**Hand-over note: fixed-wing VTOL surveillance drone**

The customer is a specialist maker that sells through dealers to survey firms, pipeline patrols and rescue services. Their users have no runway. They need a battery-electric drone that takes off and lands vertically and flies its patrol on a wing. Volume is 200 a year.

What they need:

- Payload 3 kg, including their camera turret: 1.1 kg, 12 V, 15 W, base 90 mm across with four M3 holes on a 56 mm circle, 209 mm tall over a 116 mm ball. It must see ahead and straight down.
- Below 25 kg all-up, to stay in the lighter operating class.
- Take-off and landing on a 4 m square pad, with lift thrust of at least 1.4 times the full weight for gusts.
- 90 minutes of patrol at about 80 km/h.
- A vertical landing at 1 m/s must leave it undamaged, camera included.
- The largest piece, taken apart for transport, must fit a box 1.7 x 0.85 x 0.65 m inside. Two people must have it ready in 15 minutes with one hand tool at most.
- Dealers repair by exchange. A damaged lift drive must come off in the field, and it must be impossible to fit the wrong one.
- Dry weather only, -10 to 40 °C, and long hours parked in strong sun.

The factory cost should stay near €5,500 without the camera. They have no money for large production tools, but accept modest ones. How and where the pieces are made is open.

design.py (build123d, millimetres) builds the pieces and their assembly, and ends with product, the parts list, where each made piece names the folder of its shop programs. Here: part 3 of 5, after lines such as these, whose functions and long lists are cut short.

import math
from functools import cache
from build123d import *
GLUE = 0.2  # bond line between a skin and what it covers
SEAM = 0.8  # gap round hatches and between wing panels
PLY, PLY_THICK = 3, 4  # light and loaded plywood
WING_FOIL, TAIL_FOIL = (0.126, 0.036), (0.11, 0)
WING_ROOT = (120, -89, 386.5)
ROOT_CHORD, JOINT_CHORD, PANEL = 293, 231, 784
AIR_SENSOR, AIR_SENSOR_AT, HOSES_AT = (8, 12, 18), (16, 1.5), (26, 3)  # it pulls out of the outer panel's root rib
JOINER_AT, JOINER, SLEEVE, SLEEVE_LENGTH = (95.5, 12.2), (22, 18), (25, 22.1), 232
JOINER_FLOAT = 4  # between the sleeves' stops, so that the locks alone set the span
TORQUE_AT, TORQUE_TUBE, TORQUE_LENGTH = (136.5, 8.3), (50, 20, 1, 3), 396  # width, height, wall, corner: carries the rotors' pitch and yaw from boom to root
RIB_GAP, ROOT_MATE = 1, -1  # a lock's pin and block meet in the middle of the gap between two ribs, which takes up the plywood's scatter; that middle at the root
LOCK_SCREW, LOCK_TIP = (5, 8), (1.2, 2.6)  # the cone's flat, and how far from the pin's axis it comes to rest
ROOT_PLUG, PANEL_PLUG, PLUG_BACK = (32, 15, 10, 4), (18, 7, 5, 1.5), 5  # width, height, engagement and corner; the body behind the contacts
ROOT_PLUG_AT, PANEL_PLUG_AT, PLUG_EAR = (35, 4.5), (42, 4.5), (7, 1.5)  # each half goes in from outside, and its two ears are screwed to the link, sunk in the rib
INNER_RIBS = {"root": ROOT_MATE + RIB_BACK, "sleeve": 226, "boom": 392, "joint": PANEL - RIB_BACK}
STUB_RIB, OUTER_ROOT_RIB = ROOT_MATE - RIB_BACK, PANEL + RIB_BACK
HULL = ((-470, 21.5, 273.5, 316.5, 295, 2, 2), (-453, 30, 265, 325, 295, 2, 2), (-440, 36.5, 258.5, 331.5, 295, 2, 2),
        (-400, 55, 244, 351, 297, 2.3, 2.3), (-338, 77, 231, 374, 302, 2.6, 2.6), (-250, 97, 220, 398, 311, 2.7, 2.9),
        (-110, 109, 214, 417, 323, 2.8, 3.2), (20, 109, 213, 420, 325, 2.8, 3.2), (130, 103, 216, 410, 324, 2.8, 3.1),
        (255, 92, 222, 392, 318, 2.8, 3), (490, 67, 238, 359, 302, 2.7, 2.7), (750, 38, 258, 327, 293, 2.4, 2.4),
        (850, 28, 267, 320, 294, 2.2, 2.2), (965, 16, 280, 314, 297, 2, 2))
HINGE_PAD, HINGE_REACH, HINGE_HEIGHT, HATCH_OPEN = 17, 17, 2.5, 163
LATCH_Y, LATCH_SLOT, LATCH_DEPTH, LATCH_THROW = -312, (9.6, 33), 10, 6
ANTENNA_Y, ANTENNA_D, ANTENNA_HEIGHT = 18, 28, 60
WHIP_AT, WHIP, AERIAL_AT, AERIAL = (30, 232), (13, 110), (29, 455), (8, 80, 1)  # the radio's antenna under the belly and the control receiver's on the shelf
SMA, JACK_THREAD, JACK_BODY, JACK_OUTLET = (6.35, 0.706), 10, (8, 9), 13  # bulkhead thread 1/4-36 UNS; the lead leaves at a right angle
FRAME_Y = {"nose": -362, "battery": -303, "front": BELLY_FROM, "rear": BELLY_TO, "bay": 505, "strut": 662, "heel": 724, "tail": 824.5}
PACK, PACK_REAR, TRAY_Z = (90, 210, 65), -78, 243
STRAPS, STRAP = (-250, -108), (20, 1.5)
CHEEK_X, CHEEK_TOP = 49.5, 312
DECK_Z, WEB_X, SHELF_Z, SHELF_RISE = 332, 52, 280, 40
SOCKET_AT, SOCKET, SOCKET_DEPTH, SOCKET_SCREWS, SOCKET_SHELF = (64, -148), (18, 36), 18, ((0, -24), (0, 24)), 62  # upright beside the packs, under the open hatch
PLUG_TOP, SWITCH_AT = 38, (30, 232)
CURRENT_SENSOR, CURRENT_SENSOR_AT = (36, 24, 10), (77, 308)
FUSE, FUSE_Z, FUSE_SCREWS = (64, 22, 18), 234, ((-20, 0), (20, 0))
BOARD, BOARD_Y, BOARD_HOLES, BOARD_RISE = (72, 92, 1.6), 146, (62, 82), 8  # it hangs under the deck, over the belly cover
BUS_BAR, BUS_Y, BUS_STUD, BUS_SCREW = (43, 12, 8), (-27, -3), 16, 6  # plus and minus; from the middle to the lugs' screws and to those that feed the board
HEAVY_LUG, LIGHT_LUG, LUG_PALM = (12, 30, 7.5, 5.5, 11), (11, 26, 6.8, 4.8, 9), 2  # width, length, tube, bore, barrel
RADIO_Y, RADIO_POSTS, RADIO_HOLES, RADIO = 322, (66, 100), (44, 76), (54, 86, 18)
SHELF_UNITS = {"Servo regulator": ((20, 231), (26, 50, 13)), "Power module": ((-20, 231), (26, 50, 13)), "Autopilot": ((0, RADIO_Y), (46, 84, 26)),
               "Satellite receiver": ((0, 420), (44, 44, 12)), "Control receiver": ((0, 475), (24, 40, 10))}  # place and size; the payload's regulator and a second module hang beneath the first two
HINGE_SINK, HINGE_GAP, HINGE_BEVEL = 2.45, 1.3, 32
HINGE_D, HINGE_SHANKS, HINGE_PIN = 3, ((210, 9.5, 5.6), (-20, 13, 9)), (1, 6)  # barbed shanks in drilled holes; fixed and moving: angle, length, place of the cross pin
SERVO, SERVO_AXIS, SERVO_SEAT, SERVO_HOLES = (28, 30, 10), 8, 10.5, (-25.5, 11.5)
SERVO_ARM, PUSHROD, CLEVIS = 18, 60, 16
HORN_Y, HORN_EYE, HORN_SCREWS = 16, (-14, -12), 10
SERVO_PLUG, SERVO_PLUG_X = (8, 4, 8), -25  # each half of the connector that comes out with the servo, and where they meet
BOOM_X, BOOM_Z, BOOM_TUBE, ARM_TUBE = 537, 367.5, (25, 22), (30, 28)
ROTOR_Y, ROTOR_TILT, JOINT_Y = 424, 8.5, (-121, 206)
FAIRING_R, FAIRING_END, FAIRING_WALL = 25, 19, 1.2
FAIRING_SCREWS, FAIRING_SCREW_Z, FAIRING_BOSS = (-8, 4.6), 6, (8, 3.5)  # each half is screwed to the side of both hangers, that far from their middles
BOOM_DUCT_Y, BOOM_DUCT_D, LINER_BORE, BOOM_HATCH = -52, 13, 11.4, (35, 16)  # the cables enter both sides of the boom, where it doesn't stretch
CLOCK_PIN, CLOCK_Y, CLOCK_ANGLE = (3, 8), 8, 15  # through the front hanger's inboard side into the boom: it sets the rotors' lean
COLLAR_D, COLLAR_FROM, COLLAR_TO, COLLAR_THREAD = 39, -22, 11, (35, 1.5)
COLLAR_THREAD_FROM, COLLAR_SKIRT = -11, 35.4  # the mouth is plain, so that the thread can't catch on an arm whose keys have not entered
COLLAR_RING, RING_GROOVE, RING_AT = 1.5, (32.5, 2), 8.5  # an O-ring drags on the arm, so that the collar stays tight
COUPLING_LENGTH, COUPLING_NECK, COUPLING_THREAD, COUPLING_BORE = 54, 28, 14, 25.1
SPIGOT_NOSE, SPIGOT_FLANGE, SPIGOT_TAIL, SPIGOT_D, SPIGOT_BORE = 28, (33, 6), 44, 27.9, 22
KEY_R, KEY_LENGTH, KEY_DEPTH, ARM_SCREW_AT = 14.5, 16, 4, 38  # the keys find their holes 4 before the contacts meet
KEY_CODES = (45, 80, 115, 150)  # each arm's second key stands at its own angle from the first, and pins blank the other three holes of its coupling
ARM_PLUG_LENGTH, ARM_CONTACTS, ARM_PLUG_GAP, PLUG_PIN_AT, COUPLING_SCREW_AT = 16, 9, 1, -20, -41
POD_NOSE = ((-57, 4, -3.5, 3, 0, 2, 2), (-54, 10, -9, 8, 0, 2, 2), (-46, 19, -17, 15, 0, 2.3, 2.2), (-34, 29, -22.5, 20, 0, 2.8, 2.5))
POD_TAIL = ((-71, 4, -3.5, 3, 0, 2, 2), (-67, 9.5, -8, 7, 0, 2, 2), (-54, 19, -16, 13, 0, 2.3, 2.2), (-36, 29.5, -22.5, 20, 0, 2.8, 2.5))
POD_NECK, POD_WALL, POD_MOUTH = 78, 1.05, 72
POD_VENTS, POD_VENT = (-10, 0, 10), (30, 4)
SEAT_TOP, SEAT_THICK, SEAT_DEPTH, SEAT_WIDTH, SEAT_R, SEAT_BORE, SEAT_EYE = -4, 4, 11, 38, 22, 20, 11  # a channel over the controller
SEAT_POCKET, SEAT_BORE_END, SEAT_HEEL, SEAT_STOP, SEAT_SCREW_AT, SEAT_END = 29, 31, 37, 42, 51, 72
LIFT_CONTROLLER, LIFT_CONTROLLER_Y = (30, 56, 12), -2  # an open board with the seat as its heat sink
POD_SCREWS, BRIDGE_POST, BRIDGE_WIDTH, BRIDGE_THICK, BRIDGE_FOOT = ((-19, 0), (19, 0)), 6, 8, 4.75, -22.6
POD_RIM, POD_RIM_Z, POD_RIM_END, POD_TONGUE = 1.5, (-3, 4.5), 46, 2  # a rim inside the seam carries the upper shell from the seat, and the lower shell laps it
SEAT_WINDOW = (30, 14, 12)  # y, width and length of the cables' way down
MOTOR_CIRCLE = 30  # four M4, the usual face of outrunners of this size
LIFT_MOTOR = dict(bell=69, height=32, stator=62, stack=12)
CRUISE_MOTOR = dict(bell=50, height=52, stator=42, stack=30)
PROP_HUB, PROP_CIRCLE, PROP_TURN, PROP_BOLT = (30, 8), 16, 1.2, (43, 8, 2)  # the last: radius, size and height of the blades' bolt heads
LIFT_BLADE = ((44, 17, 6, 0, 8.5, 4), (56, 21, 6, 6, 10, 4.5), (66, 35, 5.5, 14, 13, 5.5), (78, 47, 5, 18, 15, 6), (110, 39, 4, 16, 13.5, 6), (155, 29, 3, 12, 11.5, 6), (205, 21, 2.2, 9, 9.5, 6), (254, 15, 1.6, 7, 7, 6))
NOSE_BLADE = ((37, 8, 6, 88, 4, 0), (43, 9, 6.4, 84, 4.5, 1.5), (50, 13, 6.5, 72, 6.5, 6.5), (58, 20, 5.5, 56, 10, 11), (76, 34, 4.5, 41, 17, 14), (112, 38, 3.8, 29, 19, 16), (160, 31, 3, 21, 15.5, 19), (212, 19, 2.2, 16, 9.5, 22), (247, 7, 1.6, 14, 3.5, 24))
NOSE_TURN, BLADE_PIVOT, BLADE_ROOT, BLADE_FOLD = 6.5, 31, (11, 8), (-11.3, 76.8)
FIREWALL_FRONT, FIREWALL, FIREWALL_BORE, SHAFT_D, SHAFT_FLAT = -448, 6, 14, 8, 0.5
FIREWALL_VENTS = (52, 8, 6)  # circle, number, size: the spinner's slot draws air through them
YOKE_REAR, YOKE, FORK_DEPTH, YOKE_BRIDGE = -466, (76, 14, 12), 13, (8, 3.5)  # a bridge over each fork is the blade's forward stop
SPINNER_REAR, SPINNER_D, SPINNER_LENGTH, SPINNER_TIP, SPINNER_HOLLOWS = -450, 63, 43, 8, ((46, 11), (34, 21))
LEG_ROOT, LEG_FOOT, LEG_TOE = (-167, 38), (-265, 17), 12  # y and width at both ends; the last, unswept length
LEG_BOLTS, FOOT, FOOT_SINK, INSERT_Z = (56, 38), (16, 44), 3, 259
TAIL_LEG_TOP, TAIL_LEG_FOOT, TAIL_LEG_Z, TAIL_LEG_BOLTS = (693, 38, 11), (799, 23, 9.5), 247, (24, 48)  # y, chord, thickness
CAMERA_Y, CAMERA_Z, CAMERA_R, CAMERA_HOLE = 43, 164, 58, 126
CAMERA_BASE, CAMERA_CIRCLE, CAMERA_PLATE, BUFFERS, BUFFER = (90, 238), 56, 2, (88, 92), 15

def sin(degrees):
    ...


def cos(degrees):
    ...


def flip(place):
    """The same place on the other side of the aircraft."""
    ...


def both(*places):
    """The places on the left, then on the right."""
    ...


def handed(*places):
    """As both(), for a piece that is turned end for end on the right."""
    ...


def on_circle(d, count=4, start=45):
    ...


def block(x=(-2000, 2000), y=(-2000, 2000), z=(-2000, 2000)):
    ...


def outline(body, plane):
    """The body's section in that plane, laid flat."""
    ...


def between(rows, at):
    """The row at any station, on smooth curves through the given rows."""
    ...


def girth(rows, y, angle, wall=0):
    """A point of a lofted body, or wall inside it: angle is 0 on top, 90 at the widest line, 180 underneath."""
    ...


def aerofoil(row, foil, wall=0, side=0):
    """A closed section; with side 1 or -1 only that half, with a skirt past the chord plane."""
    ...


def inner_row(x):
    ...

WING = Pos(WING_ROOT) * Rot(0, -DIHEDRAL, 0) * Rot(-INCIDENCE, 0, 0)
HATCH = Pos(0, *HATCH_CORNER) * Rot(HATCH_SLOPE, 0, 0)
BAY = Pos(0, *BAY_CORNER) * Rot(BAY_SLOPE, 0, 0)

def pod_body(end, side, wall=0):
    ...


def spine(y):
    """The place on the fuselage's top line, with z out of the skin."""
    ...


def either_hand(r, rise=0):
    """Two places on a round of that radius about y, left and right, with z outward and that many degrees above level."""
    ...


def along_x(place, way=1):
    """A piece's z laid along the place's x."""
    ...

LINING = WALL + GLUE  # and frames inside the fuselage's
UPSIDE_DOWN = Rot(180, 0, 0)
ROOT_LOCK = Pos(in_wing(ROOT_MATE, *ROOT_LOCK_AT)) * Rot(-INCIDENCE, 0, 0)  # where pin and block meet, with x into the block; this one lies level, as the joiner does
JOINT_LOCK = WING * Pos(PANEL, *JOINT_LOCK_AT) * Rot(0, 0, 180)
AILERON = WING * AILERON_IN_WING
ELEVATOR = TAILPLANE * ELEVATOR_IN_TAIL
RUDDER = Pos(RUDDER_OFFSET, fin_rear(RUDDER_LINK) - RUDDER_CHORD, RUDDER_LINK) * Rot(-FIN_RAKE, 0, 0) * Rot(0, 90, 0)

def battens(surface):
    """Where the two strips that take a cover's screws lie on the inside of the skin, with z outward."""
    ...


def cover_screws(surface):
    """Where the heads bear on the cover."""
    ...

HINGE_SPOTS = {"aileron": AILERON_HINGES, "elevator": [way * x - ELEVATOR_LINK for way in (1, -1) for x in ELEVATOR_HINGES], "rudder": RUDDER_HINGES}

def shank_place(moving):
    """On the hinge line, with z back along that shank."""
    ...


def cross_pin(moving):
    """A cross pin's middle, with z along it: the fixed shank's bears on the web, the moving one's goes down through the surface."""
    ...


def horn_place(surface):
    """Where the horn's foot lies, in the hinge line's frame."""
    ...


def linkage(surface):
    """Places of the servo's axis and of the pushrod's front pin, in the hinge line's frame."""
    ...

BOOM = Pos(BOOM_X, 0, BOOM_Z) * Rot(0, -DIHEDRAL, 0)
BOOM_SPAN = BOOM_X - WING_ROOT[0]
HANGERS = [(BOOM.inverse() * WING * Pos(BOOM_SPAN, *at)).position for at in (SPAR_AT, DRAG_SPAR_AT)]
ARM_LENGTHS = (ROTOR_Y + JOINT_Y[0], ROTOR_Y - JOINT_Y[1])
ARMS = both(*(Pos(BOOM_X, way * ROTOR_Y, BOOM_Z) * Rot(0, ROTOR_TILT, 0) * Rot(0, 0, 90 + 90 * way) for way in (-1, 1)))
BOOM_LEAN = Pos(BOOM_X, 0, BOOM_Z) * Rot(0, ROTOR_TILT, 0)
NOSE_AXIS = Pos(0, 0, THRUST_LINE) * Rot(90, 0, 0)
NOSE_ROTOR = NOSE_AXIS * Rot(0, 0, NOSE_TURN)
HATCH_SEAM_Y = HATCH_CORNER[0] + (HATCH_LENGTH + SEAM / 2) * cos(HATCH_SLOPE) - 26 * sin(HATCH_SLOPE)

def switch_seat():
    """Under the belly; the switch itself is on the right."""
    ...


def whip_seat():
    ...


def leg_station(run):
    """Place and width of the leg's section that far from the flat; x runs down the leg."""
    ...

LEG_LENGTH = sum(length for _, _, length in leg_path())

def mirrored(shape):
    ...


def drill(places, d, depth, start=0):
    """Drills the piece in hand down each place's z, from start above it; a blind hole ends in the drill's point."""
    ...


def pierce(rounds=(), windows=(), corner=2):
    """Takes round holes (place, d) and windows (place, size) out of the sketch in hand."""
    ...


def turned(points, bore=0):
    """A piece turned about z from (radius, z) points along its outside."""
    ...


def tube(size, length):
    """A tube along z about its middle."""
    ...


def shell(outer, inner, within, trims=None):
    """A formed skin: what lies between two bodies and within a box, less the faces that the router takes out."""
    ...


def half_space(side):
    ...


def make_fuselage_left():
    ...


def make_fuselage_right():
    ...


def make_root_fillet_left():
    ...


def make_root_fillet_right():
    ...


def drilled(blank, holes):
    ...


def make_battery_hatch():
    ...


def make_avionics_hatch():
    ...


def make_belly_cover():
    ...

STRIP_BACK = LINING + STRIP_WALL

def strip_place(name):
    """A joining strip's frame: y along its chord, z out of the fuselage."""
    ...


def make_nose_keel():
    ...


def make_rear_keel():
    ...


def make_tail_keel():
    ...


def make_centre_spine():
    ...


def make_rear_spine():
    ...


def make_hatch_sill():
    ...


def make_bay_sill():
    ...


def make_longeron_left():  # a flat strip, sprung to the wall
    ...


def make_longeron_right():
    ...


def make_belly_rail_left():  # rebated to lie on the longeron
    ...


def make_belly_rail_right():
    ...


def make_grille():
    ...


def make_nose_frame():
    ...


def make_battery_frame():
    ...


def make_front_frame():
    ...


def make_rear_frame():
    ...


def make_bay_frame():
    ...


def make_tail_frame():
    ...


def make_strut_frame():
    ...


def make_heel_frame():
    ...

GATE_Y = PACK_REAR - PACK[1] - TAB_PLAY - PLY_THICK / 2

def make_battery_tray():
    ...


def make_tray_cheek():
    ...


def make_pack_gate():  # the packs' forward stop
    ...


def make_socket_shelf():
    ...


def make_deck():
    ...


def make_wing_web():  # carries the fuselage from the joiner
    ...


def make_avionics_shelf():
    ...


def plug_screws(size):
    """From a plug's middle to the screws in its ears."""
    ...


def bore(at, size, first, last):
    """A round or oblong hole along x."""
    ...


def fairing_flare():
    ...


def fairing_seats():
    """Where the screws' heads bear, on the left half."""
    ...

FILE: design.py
def fairing_body(wall=0):
    front, rear = JOINT_Y[0] - COLLAR_FROM + 1 + 2.5 * wall, JOINT_Y[1] + COLLAR_FROM - 1 - 2.5 * wall
    with BuildPart() as body:
        with BuildSketch():
            with BuildLine():
                side = Line((FAIRING_R - wall, HANGERS[0].Y - 20), (FAIRING_R - wall, HANGERS[1].Y + 14))
                nose = TangentArc(side @ 0, (FAIRING_END - wall, front), tangent=(0, -1))
                tail = TangentArc(side @ 1, (FAIRING_END - wall, rear), tangent=(0, 1))
                Polyline(nose @ 1, (0, front), (0, rear), tail @ 1)
            make_face()
        revolve(axis=Axis.Y)
    return body.part


def wing_at_boom(reach, gap):
    """The wing to that far from the boom, in the boom's frame and without its taper, so that left and right take the same pieces."""
    return BOOM.inverse() * WING * Solid.extrude(Face(aerofoil(inner_row(BOOM_SPAN - reach), WING_FOIL, -gap)), (2 * reach + 2, 0, 0))


FAIRING_STEP = inner_row(BOOM_SPAN - 2 * FAIRING_R)[2]  # along the chord: from here the halves close above the trailing edge


def make_boom_fairing_left():
    with BuildPart() as fairing:
        add(fairing_body())
        add(fairing_flare())
        add(fairing_body(FAIRING_WALL), mode=Mode.SUBTRACT)
        with BuildPart():
            with Locations(*fairing_seats()):
                Cylinder(FAIRING_BOSS[0] / 2, 2 * FAIRING_BOSS[1])
            add(fairing_body(FAIRING_WALL / 2), mode=Mode.INTERSECT)
        with Locations(*[seat * Pos(0, 0, 2) for seat in fairing_seats()]):
            Cylinder(2.7, 4, mode=Mode.SUBTRACT)
        drill(fairing_seats(), 2.9, FAIRING_BOSS[1] + 1)
        with Locations(Rot(90, 0, 0)):
            Cylinder(COUPLING_NECK / 2 + 0.1, 600, mode=Mode.SUBTRACT)
        add(block(x=(0.05, 50)), mode=Mode.INTERSECT)
        add(wing_at_boom(FAIRING_R + 7, 0.4), mode=Mode.SUBTRACT)
        add(BOOM.inverse() * WING * block(y=(0, FAIRING_STEP), z=(0, 50)), mode=Mode.SUBTRACT)
    return fairing.part


def make_boom_fairing_right():
    return mirrored(make_boom_fairing_left())


def make_boom_blend():  # runs the fairing's back out on the upper skin, and stays there when the halves come off
    half = COUPLING_NECK / 2
    with BuildPart() as blend:
        add(fairing_body())
        add(BOOM.inverse() * WING * block((BOOM_SPAN - half, BOOM_SPAN + half), (FAIRING_STEP - FAIRING_R, FAIRING_STEP - SEAM / 2), (SEAM / 2, 50)), mode=Mode.INTERSECT)
        add(wing_at_boom(half + 0.5, GLUE / 4), mode=Mode.SUBTRACT)
    return blend.part


def coupling_profile():
    neck, thread = COUPLING_NECK / 2, COLLAR_THREAD[0] / 2
    return [(neck, -COUPLING_LENGTH), (neck, -COUPLING_THREAD), (thread - 1, -COUPLING_THREAD), (thread, 1 - COUPLING_THREAD), (thread, -1), (thread - 1, 0)]


def across(r, z):
    """Left and right on a round about z, with z outward."""
    return [Pos(0, 0, z) * place for place in either_hand(r)]


KEY_SPOTS = [Rot(0, 0, angle) * Pos(0, KEY_R, 0) for angle in (0, *KEY_CODES)]
KEY_SEATS, PLUG_PIN = [(spot * UPSIDE_DOWN, 2.05, KEY_DEPTH) for spot in KEY_SPOTS], (across(BOOM_TUBE[0] / 2, PLUG_PIN_AT)[0], 2.05, 4.2)
KEY_HOLE = KEY_LENGTH - KEY_DEPTH + 0.5
COUPLING_HOLES = [*((spot, 2.1, KEY_HOLE) for spot in KEY_SPOTS), *((place, 3.1, 3) for place in across(COUPLING_NECK / 2, COUPLING_SCREW_AT))]


def make_boom_coupling():
    with BuildPart() as coupling:
        add(drilled(turned(coupling_profile(), COUPLING_BORE), COUPLING_HOLES))
        CounterSinkHole(COUPLING_BORE / 2, COUPLING_BORE / 2 + 0.5, 1, 90)
    return coupling.part


def spigot_profile():
    nose, (flange, thick), tail = BOOM_TUBE[0] / 2, SPIGOT_FLANGE, SPIGOT_D / 2
    return [(nose - 0.6, -SPIGOT_NOSE), (nose, 1 - SPIGOT_NOSE), (nose, 0), (flange / 2, 0), (flange / 2, thick), (tail, thick), (tail, SPIGOT_TAIL - 0.5), (tail - 0.5, SPIGOT_TAIL)]


def arm_screw(r):
    return Pos(0, r, ARM_SCREW_AT) * Rot(-90, 0, 0)


def make_arm_spigot():
    with BuildPart() as spigot:
        add(drilled(turned(spigot_profile(), SPIGOT_BORE), [*KEY_SEATS, PLUG_PIN]))
        drill([arm_screw(SPIGOT_D / 2)], 3, 5, 1)
    return spigot.part


def collar_profile():
    r = COLLAR_D / 2
    return [(r - 0.5, COLLAR_FROM), (r, COLLAR_FROM + 0.5), (r, COLLAR_TO - 4), (r - 2, COLLAR_TO)]


def collar_bore():
    skirt, thread, lip = COLLAR_SKIRT / 2, COLLAR_THREAD[0] / 2, ARM_TUBE[0] / 2 + 0.2
    return [(skirt + 0.5, COLLAR_FROM), (skirt, COLLAR_FROM + 0.5), (skirt, COLLAR_THREAD_FROM), (thread, COLLAR_THREAD_FROM + skirt - thread), (thread, SPIGOT_FLANGE[1]), (lip, SPIGOT_FLANGE[1]), (lip, COLLAR_TO)]


def make_arm_collar():
    with BuildPart() as collar:
        add(turned(collar_profile()))
        add(turned(collar_bore()), mode=Mode.SUBTRACT)
        with Locations((0, 0, RING_AT)):
            Cylinder(RING_GROOVE[0] / 2, RING_GROOVE[1], mode=Mode.SUBTRACT)
    return collar.part


def make_collar_ring():
    with BuildPart() as ring_:
        Torus((ARM_TUBE[0] + COLLAR_RING) / 2, COLLAR_RING / 2)
    return ring_.part


def arm_holes(k):
    return [(place, 3.1, 3) for place in (arm_screw(ARM_TUBE[0] / 2), *across(ARM_TUBE[0] / 2, ARM_LENGTHS[k] - SEAT_SCREW_AT))]


def arm_tube(k):
    first, last = SPIGOT_FLANGE[1], ARM_LENGTHS[k] - SEAT_STOP
    with BuildPart() as arm:
        with Locations((0, 0, (first + last) / 2)):
            add(tube(ARM_TUBE, last - first))
    return drilled(arm.part, arm_holes(k))


def make_front_arm():
    return arm_tube(0)


def make_rear_arm():
    return arm_tube(1)


def seat_plan():
    with BuildSketch() as plan:
        Circle(SEAT_R)
        with Locations((0, SEAT_HEEL / 2)):
            Rectangle(SEAT_WIDTH, SEAT_HEEL)
        fillet(vertices().group_by(Axis.Y)[-2], 8)
    return plan.sketch


def seat_pocket():
    with BuildSketch() as pocket:
        with Locations((0, SEAT_POCKET - 32)):
            RectangleRounded(LIFT_CONTROLLER[0] + 1.5, 64, 3.5)
    return pocket.sketch


def seat_window():
    with BuildSketch() as window:
        with Locations((0, SEAT_WINDOW[0])):
            RectangleRounded(*SEAT_WINDOW[1:], 3.5)
    return window.sketch


def pod_taps():
    return [Pos(*at, SEAT_TOP - SEAT_DEPTH) * UPSIDE_DOWN for at in POD_SCREWS]


def seat_taps(r=SPIGOT_D / 2):
    return [Pos(0, SEAT_SCREW_AT, 0) * place for place in either_hand(r)]


def make_motor_seat():
    with BuildPart() as seat:
        with BuildSketch(Plane.XZ.offset(-SEAT_HEEL)):
            Circle(ARM_TUBE[0] / 2)
        extrude(amount=SEAT_HEEL - SEAT_STOP)
        with BuildSketch(Plane.XZ.offset(-SEAT_STOP)):
            Circle(SPIGOT_D / 2)
        extrude(amount=SEAT_STOP - SEAT_END)
        extrude(Pos(0, 0, SEAT_TOP) * seat_plan(), amount=-SEAT_DEPTH)
        extrude(Pos(0, 0, SEAT_TOP - SEAT_THICK) * seat_pocket(), amount=-SEAT_DEPTH, mode=Mode.SUBTRACT)
        with BuildSketch(Plane.XZ.offset(-SEAT_BORE_END)):
            Circle(SEAT_BORE / 2)
        extrude(amount=SEAT_BORE_END - SEAT_END, mode=Mode.SUBTRACT)
        extrude(Pos(0, 0, SEAT_TOP) * seat_window(), amount=-20, mode=Mode.SUBTRACT)
        with Locations((0, 0, SEAT_TOP)):
            Hole(SEAT_EYE / 2)
        with Locations(*[Pos(x, y, SEAT_TOP - SEAT_THICK) * UPSIDE_DOWN for x, y in on_circle(MOTOR_CIRCLE)]):
            CounterSinkHole(2.25, 4.5, SEAT_THICK + 1, 90)
        drill(pod_taps(), 3, SEAT_DEPTH + 1)
        drill(seat_taps(), 3, 6, 1)
    return seat.part


def make_pod_bridge():  # carries the pod's lower shell and presses the controller to the seat
    under = SEAT_TOP - SEAT_THICK
    with BuildPart() as bridge:
        with BuildSketch(Plane.XY.offset(under - LIFT_CONTROLLER[2])):
            SlotCenterToCenter(2 * POD_SCREWS[1][0], BRIDGE_WIDTH)
        extrude(amount=-BRIDGE_THICK)
        for end in (POD_NOSE, POD_TAIL):
            add(pod_body(end, -1, POD_WALL + 0.16), mode=Mode.INTERSECT)
        with Locations(*[(x, y, BRIDGE_FOOT) for x, y in POD_SCREWS]):  # the heads lie flush with the shell
            Box(BRIDGE_POST + 1, 2 * BRIDGE_WIDTH, 5, align=(Align.CENTER, Align.CENTER, Align.MAX), mode=Mode.SUBTRACT)
        with BuildSketch(Plane.XY.offset(BRIDGE_FOOT)):
            with Locations(*POD_SCREWS):
                Circle(BRIDGE_POST / 2)
        extrude(amount=SEAT_TOP - SEAT_DEPTH - POD_TONGUE - BRIDGE_FOOT)
        drill([Pos(*at, under) for at in POD_SCREWS], 3.3, 20)
    return bridge.part


def pod_rim(end):
    """Two brackets reach down from it, butt on the seat's flanks, and are clamped under the seat by the bridge's screws."""
    under, (low, high) = SEAT_TOP - SEAT_DEPTH, POD_RIM_Z
    tongue, motor = POD_SCREWS[1][0] - BRIDGE_POST / 2 - 0.5, LIFT_MOTOR["bell"] / 2 - 2
    with BuildPart() as rim:
        add(block(y=(-BRIDGE_WIDTH / 2, BRIDGE_WIDTH / 2), z=(under - POD_TONGUE, 0)))
        add(pod_body(end, -1, POD_WALL + 2 * GLUE), mode=Mode.INTERSECT)
        add([block(x=(-motor, motor), z=(SEAT_TOP - 0.5, high)), block(x=(-tongue, tongue)), Solid.make_cylinder(SEAT_R + GLUE / 2, SEAT_DEPTH, Plane.XY.offset(under))], mode=Mode.SUBTRACT)
        drill([Pos(*at, under) for at in POD_SCREWS], 3.3, POD_TONGUE + 1)
        with BuildSketch(Plane.XY.offset(high)):
            add(outline(pod_body(end, 1, POD_WALL + GLUE), Plane.XY.offset(high)))
            offset(amount=-POD_RIM, mode=Mode.SUBTRACT)
            split(bisect_by=Plane.XZ.offset(-POD_RIM_END))
        extrude(amount=high - low, dir=(0, 0, -1))
    return rim.part


def make_front_pod_rim():
    return pod_rim(POD_NOSE)


def make_rear_pod_rim():
    return pod_rim(POD_TAIL)


def pod_trims(side):
    with BuildSketch() as trims:
        if side > 0:
            Circle(POD_MOUTH / 2)
        else:
            with Locations(*[(x, -2) for x in POD_VENTS]):
                SlotOverall(*POD_VENT, rotation=90)
            with Locations(*POD_SCREWS):
                Circle(BRIDGE_POST / 2 + 0.4)
    return trims.sketch


def pod_shell(end, side):
    return shell(pod_body(end, side), pod_body(end, side, POD_WALL), block(y=(-100, POD_NECK), z=half_space(side)), pod_trims(side))


def make_front_pod_top():
    return pod_shell(POD_NOSE, 1)


def make_front_pod_bottom():
    return pod_shell(POD_NOSE, -1)


def make_rear_pod_top():
    return pod_shell(POD_TAIL, 1)


def make_rear_pod_bottom():
    return pod_shell(POD_TAIL, -1)


def make_prop_washer():
    with BuildPart() as washer:
        with BuildSketch():
            Circle(PROP_HUB[0] / 2 - 1)
            pierce([((0, 0), 5), *((at, 3.2) for at in on_circle(PROP_CIRCLE))])
        extrude(amount=2)
    return washer.part


# ---------------------------------------------------------------- nose

def firewall_profile():
    return [(round(girth(HULL, FIREWALL_FRONT + depth, 90, LINING + 0.04).X, 2), -depth) for depth in (FIREWALL, 0)]


def firewall_holes():
    circle, count, d = FIREWALL_VENTS
    return [*((Pos(*at), 4.5) for at in on_circle(MOTOR_CIRCLE)), *((Pos(*at), d) for at in on_circle(circle, count, 180 / count))]


def make_firewall():  # of laminate, which keeps the motor's heat from the glue line and the skin
    return drilled(turned(firewall_profile(), FIREWALL_BORE), [(place, d, 2 * FIREWALL) for place, d in firewall_holes()])


def yoke_section():
    with BuildSketch() as section:
        Rectangle(*YOKE[:2])
    return section.sketch


def yoke_forks():
    with BuildSketch() as forks:
        with Locations(*[(way * YOKE[0] / 2, 0) for way in (1, -1)]):
            RectangleRounded(YOKE[0] - 2 * BLADE_PIVOT + BLADE_ROOT[0] + 6, BLADE_ROOT[1] + 0.1, 2.6)
    return forks.sketch


def make_prop_yoke():
    with BuildPart() as yoke:
        extrude(yoke_section(), amount=YOKE[2] + YOKE_BRIDGE[1])
        add(block(x=(YOKE_BRIDGE[0] - YOKE[0] / 2, YOKE[0] / 2 - YOKE_BRIDGE[0]), z=(YOKE[2], 50)), mode=Mode.SUBTRACT)
        extrude(yoke_forks(), amount=FORK_DEPTH, mode=Mode.SUBTRACT)
        Hole(SHAFT_D / 2 + 0.015)
        top = Pos(0, YOKE[1] / 2, YOKE[2] / 2) * Rot(-90, 0, 0)
        drill([Pos(way * BLADE_PIVOT, 0, 0) * top for way in (1, -1)], 3.1, 2 * YOKE[1])
        drill([top], 3, YOKE[1] / 2)
    return yoke.part


SPINNER_SLOT = SPINNER_REAR - YOKE_REAR + YOKE[2]
SPINNER_ARC = ((SPINNER_D / 2, 1), (20, 23), (SPINNER_TIP / 2, SPINNER_LENGTH))
SPINNER_PILOT, SPINNER_HEAD = 6, 3.5


def make_spinner():
    with BuildPart() as spinner:
        with BuildSketch(Plane.XZ):
            with BuildLine():
                ThreePointArc(*SPINNER_ARC)
                Polyline(SPINNER_ARC[0], (SPINNER_D / 2, 0), (0, 0), (0, SPINNER_LENGTH), SPINNER_ARC[2])
            make_face()
        revolve(axis=Axis.Z)
        for d, depth in SPINNER_HOLLOWS:
            Cylinder(d / 2, 2 * depth, mode=Mode.SUBTRACT)
        Box(2 * SPINNER_D, YOKE[1] + 0.2, 2 * SPINNER_SLOT, mode=Mode.SUBTRACT)
        Cylinder(SHAFT_D / 2 + 0.05, 2 * (SPINNER_SLOT + SPINNER_PILOT), mode=Mode.SUBTRACT)
        with Locations((0, 0, SPINNER_LENGTH)):
            CounterBoreHole(1.7, 3, SPINNER_HEAD)
    return spinner.part


# ---------------------------------------------------------------- bought units

MOTOR_FOOT, MOTOR_TUBE, MOTOR_SHAFT = 5, 22, 10


def motor_base(bell, height, stator, stack):
    with BuildPart() as base:
        with BuildSketch():
            Circle(bell / 2 - 3)
            pierce([(at, 4) for at in on_circle(MOTOR_CIRCLE)])
        extrude(amount=MOTOR_FOOT)
        Cylinder(MOTOR_TUBE / 2, height - 7, align=(Align.CENTER, Align.CENTER, Align.MIN))  # carries two ball bearings
        Hole(MOTOR_SHAFT / 2 + 0.05)
    return base.part


def motor_windings(bell, height, stator, stack):
    with BuildPart() as windings:
        with Locations((0, 0, height / 2)):
            Cylinder(stator / 2, stack)
            Cylinder(stator / 2 - 1.5, height - 14)
            Cylinder(MOTOR_TUBE / 2, height, mode=Mode.SUBTRACT)
            with PolarLocations(stator / 2 - 2, 12):
                Box(stator / 2 - 10, 1.6, height, mode=Mode.SUBTRACT)
    return windings.part


def motor_bell(bell, height, stator, stack):
    with BuildPart() as rotor:
        add(turned([(bell / 2, MOTOR_FOOT + 0.5), (bell / 2, height - 5), (bell / 2 - 2, height - 3), (12, height - 1), (12, height)]))
        add(turned([(stator / 2 + 0.3, 0), (stator / 2 + 0.3, height - 6.5)]), mode=Mode.SUBTRACT)
        with BuildSketch(Plane.XY.offset(height)):  # air windows between the spokes
            Circle(stator / 2 - 1)
            Circle(14, mode=Mode.SUBTRACT)
            with PolarLocations(0, 5):
                Rectangle(bell, 4, mode=Mode.SUBTRACT)
        extrude(amount=-8, mode=Mode.SUBTRACT)
        add(turned([(MOTOR_SHAFT / 2, 0.5), (MOTOR_SHAFT / 2, height - 1)]))
    return rotor.part


def make_lift_bell():
    height = LIFT_MOTOR["height"]
    with BuildPart() as bell:
        add(motor_bell(**LIFT_MOTOR))
        add(turned([(2, height - 1), (2, height + 5)]))
        drill([Pos(x, y, height) for x, y in on_circle(PROP_CIRCLE)], 3, 5)
    return bell.part


SHAFT_STEP = FIREWALL_FRONT + FIREWALL - YOKE_REAR
SHAFT_END = SHAFT_STEP + YOKE[2] + SPINNER_PILOT - 1


def make_cruise_bell():
    with BuildPart() as bell:
        add(motor_bell(**CRUISE_MOTOR))
        add(turned([(SHAFT_D / 2 - 0.5, -SHAFT_END), (SHAFT_D / 2, 0.5 - SHAFT_END), (SHAFT_D / 2, -SHAFT_STEP), (MOTOR_SHAFT / 2, -SHAFT_STEP), (MOTOR_SHAFT / 2, 1)]))
        add(block(y=(-10, SHAFT_FLAT - SHAFT_D / 2), z=(-SHAFT_STEP - YOKE[2] + 2, -SHAFT_STEP - 2)), mode=Mode.SUBTRACT)
        drill([Pos(0, 0, -SHAFT_END) * UPSIDE_DOWN], 3, 9)
    return bell.part


def blade_body(rows, start=0):
    """A blade along x that moves toward +y and pushes toward +z. Rows: radius, chord, thickness, pitch, lead, rise."""
    sections, count = [], 18
    for k in range(count + 1):
        radius = rows[0][0] + (rows[-1][0] - rows[0][0]) * (k / count) ** 1.7
        chord, thick, pitch, lead, rise = between(rows, radius)
        place = Pos(radius - start, 0, rise) * Rot(pitch, 0, 0) * Pos(0, lead - chord / 2, 0)
        faces = ([(place * Pos(0, chord / 2 * cos(angle), side * thick / 2 * sin(angle))).position for angle in range(0, 181, 30)] for side in (1, -1))
        sections.append(Wire([Edge.make_spline(points, parameters=list(range(7))) for points in faces]))
    return Solid.make_loft(sections)


def make_lift_prop_ccw():
    blade = blade_body(LIFT_BLADE)
    with BuildPart() as prop:
        with BuildSketch():
            Circle(PROP_HUB[0] / 2)
            SlotOverall(2 * LIFT_BLADE[0][0] + 16, 21)
            pierce([((0, 0), 4.05), *((at, 3.2) for at in on_circle(PROP_CIRCLE))])
        extrude(amount=PROP_HUB[1])
        add(blade)
        add(Rot(0, 0, 180) * blade)
        for way in (1, -1):
            add(Pos(way * PROP_BOLT[0], 0, PROP_HUB[1]) * socket_screw([(PROP_BOLT[1] / 2, -1), (PROP_BOLT[1] / 2, PROP_BOLT[2] - 0.5), (PROP_BOLT[1] / 2 - 0.5, PROP_BOLT[2])], 3, 1.5))
    return prop.part


def make_lift_prop_cw():
    return mirrored(make_lift_prop_ccw())


def make_nose_blade():
    with BuildPart() as blade:
        with BuildSketch(Plane.XZ):
            with Locations((4, 0)):
                SlotOverall(BLADE_ROOT[0] + 8, BLADE_ROOT[0])
            Circle(1.53, mode=Mode.SUBTRACT)
        extrude(amount=BLADE_ROOT[1] / 2, both=True)
        add(blade_body(NOSE_BLADE, BLADE_PIVOT))
    return blade.part


def case(size, holes=(), fins=0):
    """A boxed unit that stands on z = 0, with tapped M3 holes in its floor and cooling fins on its lid."""
    with BuildPart() as unit:
        with BuildSketch():
            RectangleRounded(*size[:2], 3)
        extrude(amount=size[2])
        chamfer(unit.edges().group_by(Axis.Z)[-1], 0.8)
        if fins:
            with Locations((0, 0, size[2])):
                with GridLocations(4, 0, fins, 1):
                    Box(2, size[1] - 12, 4, mode=Mode.SUBTRACT)
        if holes:
            drill([Pos(*at) * UPSIDE_DOWN for at in holes], 3, 6)
    return unit.part


EAR_SEAT = RIB_GAP / 2 + PLY_THICK  # from where two plugs meet to the link that their ears lie on


def plug(size, male):
    """Half of a blind-mate connector: it mates at z = 0 and its leads leave at -z."""
    width, height, reach, corner = size
    with BuildPart() as half:
        with BuildSketch():
            RectangleRounded(height, width, corner)
        extrude(amount=-reach - PLUG_BACK)
        with BuildSketch(Plane.XY.offset(-EAR_SEAT)):
            SlotOverall(width + 2 * PLUG_EAR[0], PLUG_EAR[0] - 0.2, rotation=90)
            pierce([((0, y), 2.4) for y in plug_screws(size)])
        extrude(amount=PLUG_EAR[1])
        with BuildSketch():
            RectangleRounded(height - (3.4 if male else 2.4), width - (3.4 if male else 2.4), corner - 0.5)
        extrude(amount=reach if male else -reach - 0.4, mode=Mode.ADD if male else Mode.SUBTRACT)
    return half.part


def make_torque_tube():
    width, height, wall, corner = TORQUE_TUBE
    with BuildPart() as part:
        with BuildSketch(Plane.YZ):
            RectangleRounded(width, height, corner)
            RectangleRounded(width - 2 * wall, height - 2 * wall, corner - wall, mode=Mode.SUBTRACT)
        extrude(amount=TORQUE_LENGTH / 2, both=True)
    return part.part


SOCKET_TAPS = COUPLING_SCREW_AT + SPIGOT_NOSE + ARM_PLUG_GAP


def arm_plug(male):
    with BuildPart() as half:
        add(turned([(SPIGOT_BORE / 2 - 0.05, -ARM_PLUG_LENGTH), (SPIGOT_BORE / 2 - 0.05, 0)]))
        with BuildSketch():
            with Locations((5, 0), (-5, 0), (0, 6)):
                Circle(2 if male else 2.1)
        extrude(amount=ARM_CONTACTS if male else -ARM_CONTACTS, mode=Mode.ADD if male else Mode.SUBTRACT)
        if male:
            drill(across(BOOM_TUBE[0] / 2, -SPIGOT_NOSE - PLUG_PIN_AT)[1:], *PLUG_PIN[1:])
        else:
            drill(across(SPIGOT_BORE / 2, SOCKET_TAPS), 3, 4)
    return half.part


SOCKET_FLANGE, SOCKET_MOUTH = 6, PLY_THICK + 2


def battery_socket():
    """It hangs under z = 0, and its mouth stands through the shelf."""
    with BuildPart() as socket:
        with BuildSketch(Plane.XY.offset(SOCKET_MOUTH)):
            RectangleRounded(*SOCKET, 2)
        extrude(amount=-SOCKET_MOUTH - SOCKET_DEPTH)
        with BuildSketch():
            RectangleRounded(SOCKET[0] + 4, 2 * SOCKET_SCREWS[1][1] + 8, 4)
            pierce([(at, 3) for at in SOCKET_SCREWS])
        extrude(amount=-SOCKET_FLANGE)
        with Locations((0, 0, SOCKET_MOUTH)):
            Box(SOCKET[0] - 3, SOCKET[1] - 3, 2 * SOCKET_DEPTH - 6, mode=Mode.SUBTRACT)
    return socket.part


def battery_plug():
    with BuildPart() as part:
        with BuildSketch(Plane.XY.offset(SOCKET_MOUTH)):
            RectangleRounded(*SOCKET, 3)
        extrude(amount=PLUG_TOP - SOCKET_MOUTH)
        with BuildSketch(Plane.XY.offset(PLUG_TOP)):  # a lip for thumb and finger
            RectangleRounded(SOCKET[0], SOCKET[1] + 8, 4)
        extrude(amount=-4)
        with Locations((0, 0, SOCKET_MOUTH)):
            Box(SOCKET[0] - 2.96, SOCKET[1] - 2.96, 2 * SOCKET_DEPTH - 8)
    return part.part


def lug(size):
    """A tubular ring terminal for an M6 screw; the wire leaves along x."""
    width, length, d, bore_, barrel = size
    end = length - width / 2
    with BuildPart() as part:
        with BuildSketch():
            Circle(width / 2)
            with Locations((width / 4, 0)):
                Rectangle(width / 2, width)
            Circle(3.2, mode=Mode.SUBTRACT)
        extrude(amount=LUG_PALM)
        for x, (across_, high) in ((width / 2, (width, LUG_PALM)), (end - barrel, (d, d)), (end, (d, d))):
            with BuildSketch(Plane.YZ.offset(x)):
                with Locations((0, high / 2)):
                    RectangleRounded(across_, high, 0.45 * high)
        loft(ruled=True)
        add(bore((0, d / 2), (bore_, bore_), end - barrel, end), mode=Mode.SUBTRACT)
    return part.part


def make_current_sensor():
    with BuildPart() as sensor:
        add(case(CURRENT_SENSOR))
        Hole(5.5)
    return sensor.part


def make_strap():
    width, height = PACK[0], 2 * PACK[2] + PLY
    with BuildPart() as strap:
        with BuildSketch(Plane.XZ):
            with Locations((0, height / 2)):
                RectangleRounded(width + 2 * STRAP[1], height + 2 * STRAP[1], STRAP[1])
                Rectangle(width, height, mode=Mode.SUBTRACT)
        extrude(amount=STRAP[0] / 2, both=True)
    return strap.part


SERVO_TOP = 4.5  # from the arm's middle to the case


def make_servo_case():
    middle = SERVO_AXIS - SERVO[1] / 2
    with BuildPart() as servo:
        with Locations((-SERVO_TOP - SERVO[0] / 2, middle, 0)):
            Box(*SERVO)
        with BuildSketch(Plane.YZ.offset(-SERVO_SEAT)):
            with Locations((middle, 0)):
                RectangleRounded(SERVO[1] + 12, SERVO[2] - 2, 2)
            pierce([((y, 0), 2.2) for y in SERVO_HOLES])
        extrude(amount=2)
        with BuildSketch(Plane.YZ.offset(-SERVO_TOP)):
            Circle(4.5)
        extrude(amount=1.5)
        with Locations(along_x(Pos(-3, 0, 0))):
            Hole(2.55, 4)
    return servo.part


def servo_connector(plug_):
    """The plug on the servo's short lead, or the socket on the aircraft's; they meet at x = 0."""
    with BuildPart() as half:
        Box(*SERVO_PLUG, align=(Align.MIN if plug_ else Align.MAX, Align.CENTER, Align.CENTER))
        Box(SERVO_PLUG[0], *(size - (1.56 if plug_ else 1.6) for size in SERVO_PLUG[1:]), mode=Mode.ADD if plug_ else Mode.SUBTRACT)
    return half.part


SPLINE = 5  # 25 teeth


def make_servo_output():
    with BuildPart() as output:
        with BuildSketch(Plane.YZ):
            Circle(SPLINE / 2)
        extrude(amount=-6.9)
    return output.part


def make_servo_arm():
    with BuildPart() as arm:
        with BuildSketch(Plane.YZ):
            Circle(4)
            Polygon((-3.5, 0), (-2.5, -SERVO_ARM), (2.5, -SERVO_ARM), (3.5, 0), align=None)
            with Locations((0, -SERVO_ARM)):
                Circle(2.5)
                Circle(1.03, mode=Mode.SUBTRACT)
        extrude(amount=1, both=True)
        add(along_x(Pos()) * turned([(4, -2.8), (4, 1), (2.2, 1), (2.2, 2.2)]))  # hub and screw
        add(make_servo_output(), mode=Mode.SUBTRACT)
    return arm.part


def make_horn():
    with BuildPart() as horn:
        with BuildSketch():
            RectangleRounded(HORN_SCREWS + 6, 14, 2)
            pierce([((way * HORN_SCREWS / 2, 0), 2.3) for way in (1, -1)])
        extrude(amount=-1.5)
        with BuildSketch(Plane.YZ):
            Polygon((-7, -1), (HORN_EYE[0] - 2, HORN_EYE[1] + 1.4), (HORN_EYE[0] + 1, HORN_EYE[1] - 2.2), (7, -1), align=None)
            with Locations(HORN_EYE):
                Circle(2.5)
                Circle(1.03, mode=Mode.SUBTRACT)
        extrude(amount=1, both=True)
    return horn.part


def make_clevis():
    with BuildPart() as clevis:
        with BuildSketch(Plane.YZ):
            with Locations((3.25, 0)):
                SlotOverall(11.5, 5)
            Circle(1, mode=Mode.SUBTRACT)
        extrude(amount=3, both=True)
        add(Rot(-90, 0, 0) * turned([(2.2, 7.5), (2.2, CLEVIS)]))
        Box(2.2, 14, 10, mode=Mode.SUBTRACT)
        drill([Pos(0, CLEVIS, 0) * Rot(-90, 0, 0)], 2, 7)
    return clevis.part


def hinge_leaf(moving):
    """One half of a pinned hinge point: a barbed shank, drilled for its cross pin."""
    r, (_, length, eye), knuckle = HINGE_D / 2 - 0.05, HINGE_SHANKS[moving], HINGE_GAP - 0.1
    barbs = [point for z in range(1, int(length - eye) - 1, 2) for point in ((r, z - length), (r - 0.3, z - length), (r, z + 1.5 - length))]
    with BuildPart() as leaf:
        add(shank_place(moving) * turned([(r - 0.5, -length), *barbs, (r, -knuckle - 0.4)]))
        for x, width in ((0, 0.9),) if moving else ((0.9, 0.8), (-0.9, 0.8)):
            with Locations(along_x(Pos(x, 0, 0))):
                Cylinder(knuckle, width)
            with Locations(shank_place(moving) * Pos(x, 0, -knuckle)):
                Box(width, 1.2, 2)
        with Locations(along_x(Pos())):
            Cylinder(0.43 if moving else 0.4, 2, mode=Mode.SUBTRACT if moving else Mode.ADD)
        with Locations(cross_pin(moving)):
            Cylinder(HINGE_PIN[0] / 2 + 0.025, HINGE_PIN[1], mode=Mode.SUBTRACT)
    return leaf.part

def hatch_leaf(moving):
    way = -1 if moving else 1
    with BuildPart() as leaf:
        with BuildSketch():
            with Locations((0, way * HINGE_REACH)):
                RectangleRounded(HINGE_PAD, HINGE_PAD, 1.5)
                Circle(1.7, mode=Mode.SUBTRACT)
            with Locations((0, way * 6)):
                Rectangle(8, 7)
        extrude(amount=HINGE_HEIGHT - 1)
        for x, width in ((0, 3),) if moving else ((2.8, 2.4), (-2.8, 2.4)):
            with BuildSketch(Plane.YZ.offset(x)):
                with Locations((0, HINGE_HEIGHT)):
                    Circle(1.8)
                Polygon((0, 1), (way * 3, 0), (way * 4, 1.5), (0, HINGE_HEIGHT + 1), align=None)
            extrude(amount=width / 2, both=True)
        with Locations(along_x(Pos(0, 0, HINGE_HEIGHT))):
            Cylinder(0.85 if moving else 0.8, 8, mode=Mode.SUBTRACT if moving else Mode.ADD)
    return leaf.part


LATCH_BODY, LATCH_KNOB, LATCH_TIP = (9, 13), -11.5, -33


def make_latch_housing():
    middle = LATCH_KNOB + LATCH_THROW / 2
    with BuildPart() as housing:
        with BuildSketch():
            RectangleRounded(LATCH_SLOT[0] + 5, LATCH_SLOT[1] + 3, 2)
        extrude(amount=1.5)
        with BuildSketch():
            with Locations((0, middle)):
                RectangleRounded(*LATCH_BODY, 2)
        extrude(amount=-LATCH_DEPTH - 3)
        with Locations(Pos(0, middle, -LATCH_DEPTH) * Rot(90, 0, 0)):
            Cylinder(2.05, 30, mode=Mode.SUBTRACT)
        with BuildSketch(Plane.XY.offset(1.5)):
            with Locations((0, middle)):
                SlotOverall(LATCH_THROW + 3.1, 3.1, rotation=90)
        extrude(amount=-LATCH_DEPTH - 1.5, mode=Mode.SUBTRACT)
    return housing.part


def make_latch_bolt():
    with BuildPart() as bolt:
        add(Pos(0, 0, -LATCH_DEPTH) * Rot(-90, 0, 0) * turned([(1.2, LATCH_TIP), (2, LATCH_TIP + 1.2), (2, LATCH_KNOB + 3)]))
        add(Pos(0, LATCH_KNOB, 0) * turned([(1.5, -LATCH_DEPTH), (1.5, 1.8), (4, 1.8), (5, 11), (4, 12)]))
    return bolt.part


def screw_on(points):
    """An antenna with an SMA plug in its foot, and room for the bulkhead's nut."""
    with BuildPart() as antenna:
        add(turned(points))
        Cylinder(SMA[0] / 2, 2 * JACK_THREAD - 1, mode=Mode.SUBTRACT)
        Cylinder(5, 4, mode=Mode.SUBTRACT)
    return antenna.part


def make_antenna():
    r = ANTENNA_D / 2
    return screw_on([(r, 0), (r + 0.5, 1), (r + 0.5, 18), (r - 0.5, 24), (r - 1, ANTENNA_HEIGHT - 3), (r - 4, ANTENNA_HEIGHT)])


def make_link_antenna():
    r, length = WHIP[0] / 2, WHIP[1]
    return screw_on([(r, 0), (r, 22), (r - 2, 30), (r - 3, length - 2), (r - 4.5, length)])


def make_antenna_jack():
    with BuildPart() as jack:
        add(turned([(SMA[0] / 2, 0), (SMA[0] / 2, JACK_THREAD)]))
        Box(JACK_BODY[0], *JACK_BODY, align=(Align.CENTER, Align.CENTER, Align.MAX))
        add(Pos(0, 0, -JACK_BODY[1] / 2) * Rot(-90, 0, 0) * turned([(2, 0), (2, JACK_OUTLET)]))
    return jack.part


def make_pitot():
    return turned([(2.5, -12), (2.5, 44), (1.6, 47)], 1.5)


def make_tip_light():
    with BuildPart() as light:
        add(turned([(4, 0), (4, 12.5)]))
        with Locations((0, 0, 12.5)):
            Sphere(4)
    return light.part


CAMERA_TOP = DECK_Z - BUFFER - CAMERA_PLATE


def make_camera_base():
    with BuildPart() as base:
        add(turned([(CAMERA_BASE[0] / 2, CAMERA_BASE[1]), (CAMERA_BASE[0] / 2, CAMERA_TOP - 12), (CAMERA_BASE[0] / 2 - 8, CAMERA_TOP)]))
        drill([Pos(x, y, CAMERA_TOP) for x, y in on_circle(CAMERA_CIRCLE, start=0)], 3, 8)
        drill([Pos(0, 0, CAMERA_BASE[1]) * UPSIDE_DOWN], 30.1, 8)
    return base.part


def make_camera_yoke():
    neck = CAMERA_BASE[1] - CAMERA_Z
    with BuildPart() as yoke:
        Sphere(CAMERA_R)
        add(turned([(CAMERA_R - 0.2, 0), (CAMERA_R - 4, neck - 14), (CAMERA_BASE[0] / 2, neck - 0.2), (15, neck - 0.2), (15, neck + 7)]))
        add(block(x=(-40.2, 40.2), z=(-100, CAMERA_R + 0.5)), mode=Mode.SUBTRACT)
        with Locations(along_x(Pos())):
            Cylinder(10.05, 92, mode=Mode.SUBTRACT)
    return yoke.part


CAMERA_EYES = (((-13, -6), 40), ((23, 8), 22))  # zoom and thermal lenses


def make_camera_ball():
    with BuildPart() as ball:
        Sphere(CAMERA_R - 0.5)
        add(block(x=(-40, 40), y=(-42, 100)), mode=Mode.INTERSECT)
        with Locations(along_x(Pos())):
            Cylinder(10, 90)
        with BuildSketch(Plane.XZ.offset(42)):
            for at, d in CAMERA_EYES:
                with Locations(at):
                    Circle(d / 2)
        extrude(amount=-3, mode=Mode.SUBTRACT)
    return ball.part


def lens_glass(k):
    with BuildPart() as glass:
        with BuildSketch(Plane.XZ.offset(39)):
            with Locations(CAMERA_EYES[k][0]):
                Circle(CAMERA_EYES[k][1] / 2)
        extrude(amount=2)
    return glass.part


# ---------------------------------------------------------------- standard parts

def socket_screw(points, key, depth):
    with BuildPart() as screw:
        add(turned(points))
        with BuildSketch(Plane.XY.offset(points[-1][1])):
            RegularPolygon(key / 2, 6, major_radius=False)
        extrude(amount=-depth, mode=Mode.SUBTRACT)
    return screw.part


def shank(d, length):
    return [(0.38 * d, -length), (d / 2, 0.12 * d - length), (d / 2, 0)]


def cap_screw(d, length):
    head, key = {2: (3.8, 1.5), 3: (5.5, 2.5), 4: (7, 3)}[d]
    return socket_screw([*shank(d, length), (head / 2, 0), (head / 2, 0.9 * d), (head / 2 - 0.1 * d, d)], key, 0.55 * d)


def button_screw(d, length):
    return socket_screw([*shank(d, length), (0.95 * d, 0), (0.95 * d, 0.1 * d), (0.75 * d, 0.37 * d), (0.42 * d, 0.55 * d)], 0.64 * d, 0.33 * d)


def countersunk_screw(d, length):
    return socket_screw([*shank(d, length)[:2], (d / 2, -0.62 * d), (1.12 * d, 0)], 0.64 * d, 0.4 * d)


def set_screw(d, length):
    return socket_screw(shank(d, length), d / 2, 0.45 * d)


LOCK_CONE = (LOCK_SCREW[0] - LOCK_TIP[0]) / 2


def make_lock_screw():
    d, length = LOCK_SCREW
    return socket_screw([(LOCK_TIP[0] / 2, -length), (d / 2, LOCK_CONE - length), (d / 2, 0)], d / 2, 0.6 * d)


def tapping_screw(d, length):
    with BuildPart() as screw:
        add(turned([(0.2, -length), (d / 2, 0.8 * d - length), (d / 2, 0), (2.1, 0), (2.1, 1.05), (1.4, 1.8)]))
        with Locations((0, 0, 1.8)):
            Box(2.2, 0.5, 2, mode=Mode.SUBTRACT)
            Box(0.5, 2.2, 2, mode=Mode.SUBTRACT)
    return screw.part


def thumb_screw(d, length):
    with BuildPart() as screw:
        add(turned([*shank(d, length), (3, 0), (3, 5), (6, 5), (6, 7.2), (5.7, 7.5)]))
        with Locations((0, 0, 6)):
            with PolarLocations(6.3, 12):
                Cylinder(0.7, 4, mode=Mode.SUBTRACT)
    return screw.part


def hexagon(d, flats, height):
    """A nut or standoff."""
    with BuildPart() as nut:
        with BuildSketch():
            RegularPolygon(flats / 2, 6, major_radius=False)
            Circle(d / 2, mode=Mode.SUBTRACT)
        extrude(amount=height)
    return nut.part


def washer(bore_, d, thick):
    return turned([(d / 2, 0), (d / 2, thick)], bore_)


def rod_of(d, length):
    return turned([(d / 2, 0), (d / 2, length)])


def pin(d, length):
    return turned([(0.4 * d, 0), (d / 2, 0.1 * d), (d / 2, length - 0.1 * d), (0.4 * d, length)])


def insert(d, length):
    return turned([(d / 2 + 0.5, -length), (d / 2 + 0.5, 0)], d)


def make_buffer():
    with BuildPart() as buffer:
        add(turned([(BUFFER / 2, 0), (BUFFER / 2, BUFFER)]))
        drill([Pos(0, 0, BUFFER), UPSIDE_DOWN], 4, 5.5)
    return buffer.part


def make_arming_switch():
    return turned([(4.75, -14), (4.75, -LINING - 0.05), (3.5, -LINING - 0.05), (3.5, 3), (2, 3), (2, 8)])


# ---------------------------------------------------------------- where the pieces lie

def copies(piece, places):
    return [place * piece for place in places]


def spread(places, spots, z=0):
    """The spots at that height in each of the places."""
    return [place * Pos(x, y, z) for place in places for x, y in spots]


def turned_over(places):
    return [place * UPSIDE_DOWN for place in places]


def spanwise(first, last, at=(0, 0), frame=WING):
    """The middle of a tube from first to last along x, on both sides."""
    return both(along_x(frame * Pos((first + last) / 2, *at)))


def rib_places(x):
    return both(WING * Pos(x, 0, 0))


def on_hinge(k, place):
    """A place in a hinge line's frame, on that control surface: left aileron, right aileron, elevator, rudder."""
    return flip(AILERON * place) if k == 1 else (AILERON, None, ELEVATOR, RUDDER)[k] * place


SURFACES = ("aileron", "aileron", "elevator", "rudder")
HINGE_LINES = [on_hinge(k, Pos()) for k in range(4)]
WING_SLEEVE = (WING_ROOT[0], WING_ROOT[0] + SLEEVE_LENGTH)
SPAR_ENDS = (INNER_RIBS["root"] - PLY_THICK / 2, INNER_RIBS["joint"] + PLY_THICK / 2)
JOINER_LENGTH, FUSELAGE_SLEEVE = 2 * (WING_SLEEVE[1] - PLY_THICK) - JOINER_FLOAT, 2 * (WING_ROOT[0] + 2 * ROOT_MATE)
LOCKS = handed(ROOT_LOCK, JOINT_LOCK)
PLUGS = {name: both(along_x(WING * Pos(x, *at), way)) for name, x, at, way in (("Root socket", ROOT_MATE, ROOT_PLUG_AT, 1), ("Root plug", ROOT_MATE, ROOT_PLUG_AT, -1),
                                                                              ("Panel socket", PANEL, PANEL_PLUG_AT, 1), ("Panel plug", PANEL, PANEL_PLUG_AT, -1))}
FRONT_FACE = Pos(0, FRAME_Y["front"] - PLY_THICK / 2, 0) * Rot(90, 0, 0)
FRONT_BACK = FRONT_FACE * Pos(0, 0, -PLY_THICK) * Rot(0, 180, 0)
BOARD_PLACE = Pos(0, BOARD_Y, DECK_Z - BOARD_RISE) * Rot(0, 180, 0)
BARS = [BOARD_PLACE * Pos(0, y, BOARD[2]) for y in BUS_Y]
STUDS = [bar * Rot(0, 0, turn) * Pos(BUS_STUD, 0, BUS_BAR[2] + LUG_PALM) for turn in (180, 0) for bar in BARS]  # left, then right; between two lugs
SHELF_TOP, SHELF_BOTTOM = Pos(0, 0, SHELF_Z + PLY), Pos(0, 0, SHELF_Z)
RADIO_SHELF = SHELF_TOP * Pos(0, RADIO_Y, SHELF_RISE)
CAMERA_MOUNT, CAMERA = Pos(0, CAMERA_Y, CAMERA_TOP), Pos(0, CAMERA_Y, CAMERA_Z)
SEATS = [arm * Pos(0, 0, SEAT_TOP) for arm in ARMS]
CRUISE = NOSE_ROTOR * Pos(0, 0, -FIREWALL_FRONT - FIREWALL) * UPSIDE_DOWN
CRUISE_FOOT = NOSE_AXIS * Pos(0, 0, -FIREWALL_FRONT - FIREWALL) * UPSIDE_DOWN
YOKE_MIDDLE = NOSE_ROTOR * Pos(0, 0, YOKE[2] / 2 - YOKE_REAR)
BLADES = [YOKE_MIDDLE * Rot(0, 0, turn) * Pos(BLADE_PIVOT, 0, 0) for turn in (0, 180)]
PACK_Y = PACK_REAR - PACK[1] / 2
MAIN_FUSE = FRONT_BACK * Pos(0, FUSE_Z, 0)
SENSOR = WING * Pos(OUTER_ROOT_RIB - PLY_THICK / 2, *AIR_SENSOR_AT)
CLOCK = BOOM_LEAN * Pos(0, HANGERS[0].Y + CLOCK_Y, 0) * either_hand(BOOM_TUBE[1] / 2 - 0.2, CLOCK_ANGLE)[1]
LINERS = both(*(BOOM_LEAN * Pos(0, BOOM_DUCT_Y, 0) * side for side in either_hand(0)))


if __name__ == "__main__":
    servos = [on_hinge(k, linkage(surface)[0]) for k, surface in enumerate(SURFACES)]
    cases = [place * Rot(0, 180 * (k == 1), 0) for k, place in enumerate(servos)]
    arms = [place * Rot(0, 0, 180 * (k == 1)) for k, place in enumerate(servos)]
    rods = [on_hinge(k, linkage(surface)[1]) for k, surface in enumerate(SURFACES)]
    clevises = [end for rod in rods for end in (rod, rod * Pos(0, PUSHROD, 0) * Rot(0, 0, 180))]
    horns = [on_hinge(k, horn_place(surface)) for k, surface in enumerate(SURFACES)]
    hinges = [on_hinge(k, Pos(x, 0, 0)) for k, surface in enumerate(SURFACES) for x in HINGE_SPOTS[surface]]
    door_battens, door_screws = ([on_hinge(k, place) for k, surface in enumerate(SURFACES) for place in places(surface)] for places in (battens, cover_screws))
    hatch_hinge, latch, antenna, switch = spine(HATCH_SEAM_Y), spine(LATCH_Y), spine(ANTENNA_Y), flip(switch_seat())
    hinge_screws = [hatch_hinge * Pos(0, way * HINGE_REACH, 0) for way in (1, -1)]
    foot = leg_station(LEG_LENGTH - FOOT_SINK)[0] * Rot(0, -90, 0)
    hangers = both(*(BOOM * Pos(0, at.Y, 0) for at in HANGERS))
    legs, tail_leg = Pos(0, LEG_ROOT[0], 0), Pos(0, TAIL_LEG_TOP[0], 0)
    sockets = both(Pos(*SOCKET_AT, CHEEK_TOP))
    whip = whip_seat()
    jacks = [antenna * Pos(0, 0, -STRIP_BACK - GLUE), whip * Pos(0, 0, -LINING)]
    unit = lambda name, fins=0: SHELF_TOP * Pos(*SHELF_UNITS[name][0]) * case(SHELF_UNITS[name][1], fins=fins)
    beneath = lambda name: SHELF_BOTTOM * Pos(*SHELF_UNITS[name][0]) * UPSIDE_DOWN * case(SHELF_UNITS[name][1])
    bar_screws = turned_over(spread(BARS, [(BUS_SCREW, 0), (-BUS_SCREW, 0)], -BOARD[2]))
    plug_seats = [seat for name, places in PLUGS.items() for seat in spread(places, [(0, y) for y in plug_screws(ROOT_PLUG if "Root" in name else PANEL_PLUG)], PLUG_EAR[1] - EAR_SEAT)]
    fairing_screws = [boom * seat for boom in both(BOOM) for seat in both(*fairing_seats())]

    assembly = Compound(children=[
        Pos() * make_fuselage_left(),  # Fuselage left-1
        Pos() * make_fuselage_right(),  # Fuselage right-1
        Pos() * make_root_fillet_left(),  # Root fillet left-1
        Pos() * make_root_fillet_right(),  # Root fillet right-1
        HATCH * make_battery_hatch(),  # Battery hatch-1
        BAY * make_avionics_hatch(),  # Avionics hatch-1
        Pos() * make_belly_cover(),  # Belly cover-1
        HATCH * make_hatch_sill(),  # Hatch sill-1
        BAY * make_bay_sill(),  # Bay sill-1
        Pos() * make_longeron_left(),  # Longeron left-1
        Pos() * make_longeron_right(),  # Longeron right-1
        Pos() * make_belly_rail_left(),  # Belly rail left-1
        Pos() * make_belly_rail_right(),  # Belly rail right-1
        Pos() * make_grille(),  # Grille-1
        strip_place("nose keel") * make_nose_keel(),  # Nose keel-1
        strip_place("rear keel") * make_rear_keel(),  # Rear keel-1
        strip_place("tail keel") * make_tail_keel(),  # Tail keel-1
        strip_place("centre spine") * make_centre_spine(),  # Centre spine-1
        strip_place("rear spine") * make_rear_spine(),  # Rear spine-1
        Pos(0, FRAME_Y["nose"], 0) * make_nose_frame(),  # Nose frame-1
        Pos(0, FRAME_Y["battery"], 0) * make_battery_frame(),  # Battery frame-1
        Pos(0, FRAME_Y["front"], 0) * make_front_frame(),  # Front frame-1
        Pos(0, FRAME_Y["rear"], 0) * make_rear_frame(),  # Rear frame-1
        Pos(0, FRAME_Y["bay"], 0) * make_bay_frame(),  # Bay frame-1
        Pos(0, FRAME_Y["strut"], 0) * make_strut_frame(),  # Strut frame-1
        Pos(0, FRAME_Y["heel"], 0) * make_heel_frame(),  # Heel frame-1
        Pos(0, FRAME_Y["tail"], 0) * make_tail_frame(),  # Tail frame-1
        Pos(0, 0, TRAY_Z) * make_battery_tray(),  # Battery tray-1
        *copies(make_tray_cheek(), both(Pos(CHEEK_X, 0, 0))),  # Tray cheek
        *copies(make_socket_shelf(), [Pos(0, 0, CHEEK_TOP + PLY_THICK / 2) * Rot(0, turn, 0) for turn in (0, 180)]),  # Socket shelf
        Pos(0, GATE_Y, 0) * make_pack_gate(),  # Pack gate-1
        Pos(0, 0, DECK_Z) * make_deck(),  # Deck-1
        *copies(make_wing_web(), both(Pos(WEB_X, 0, 0))),  # Wing web
        Pos(0, 0, SHELF_Z) * make_avionics_shelf(),  # Avionics shelf-1
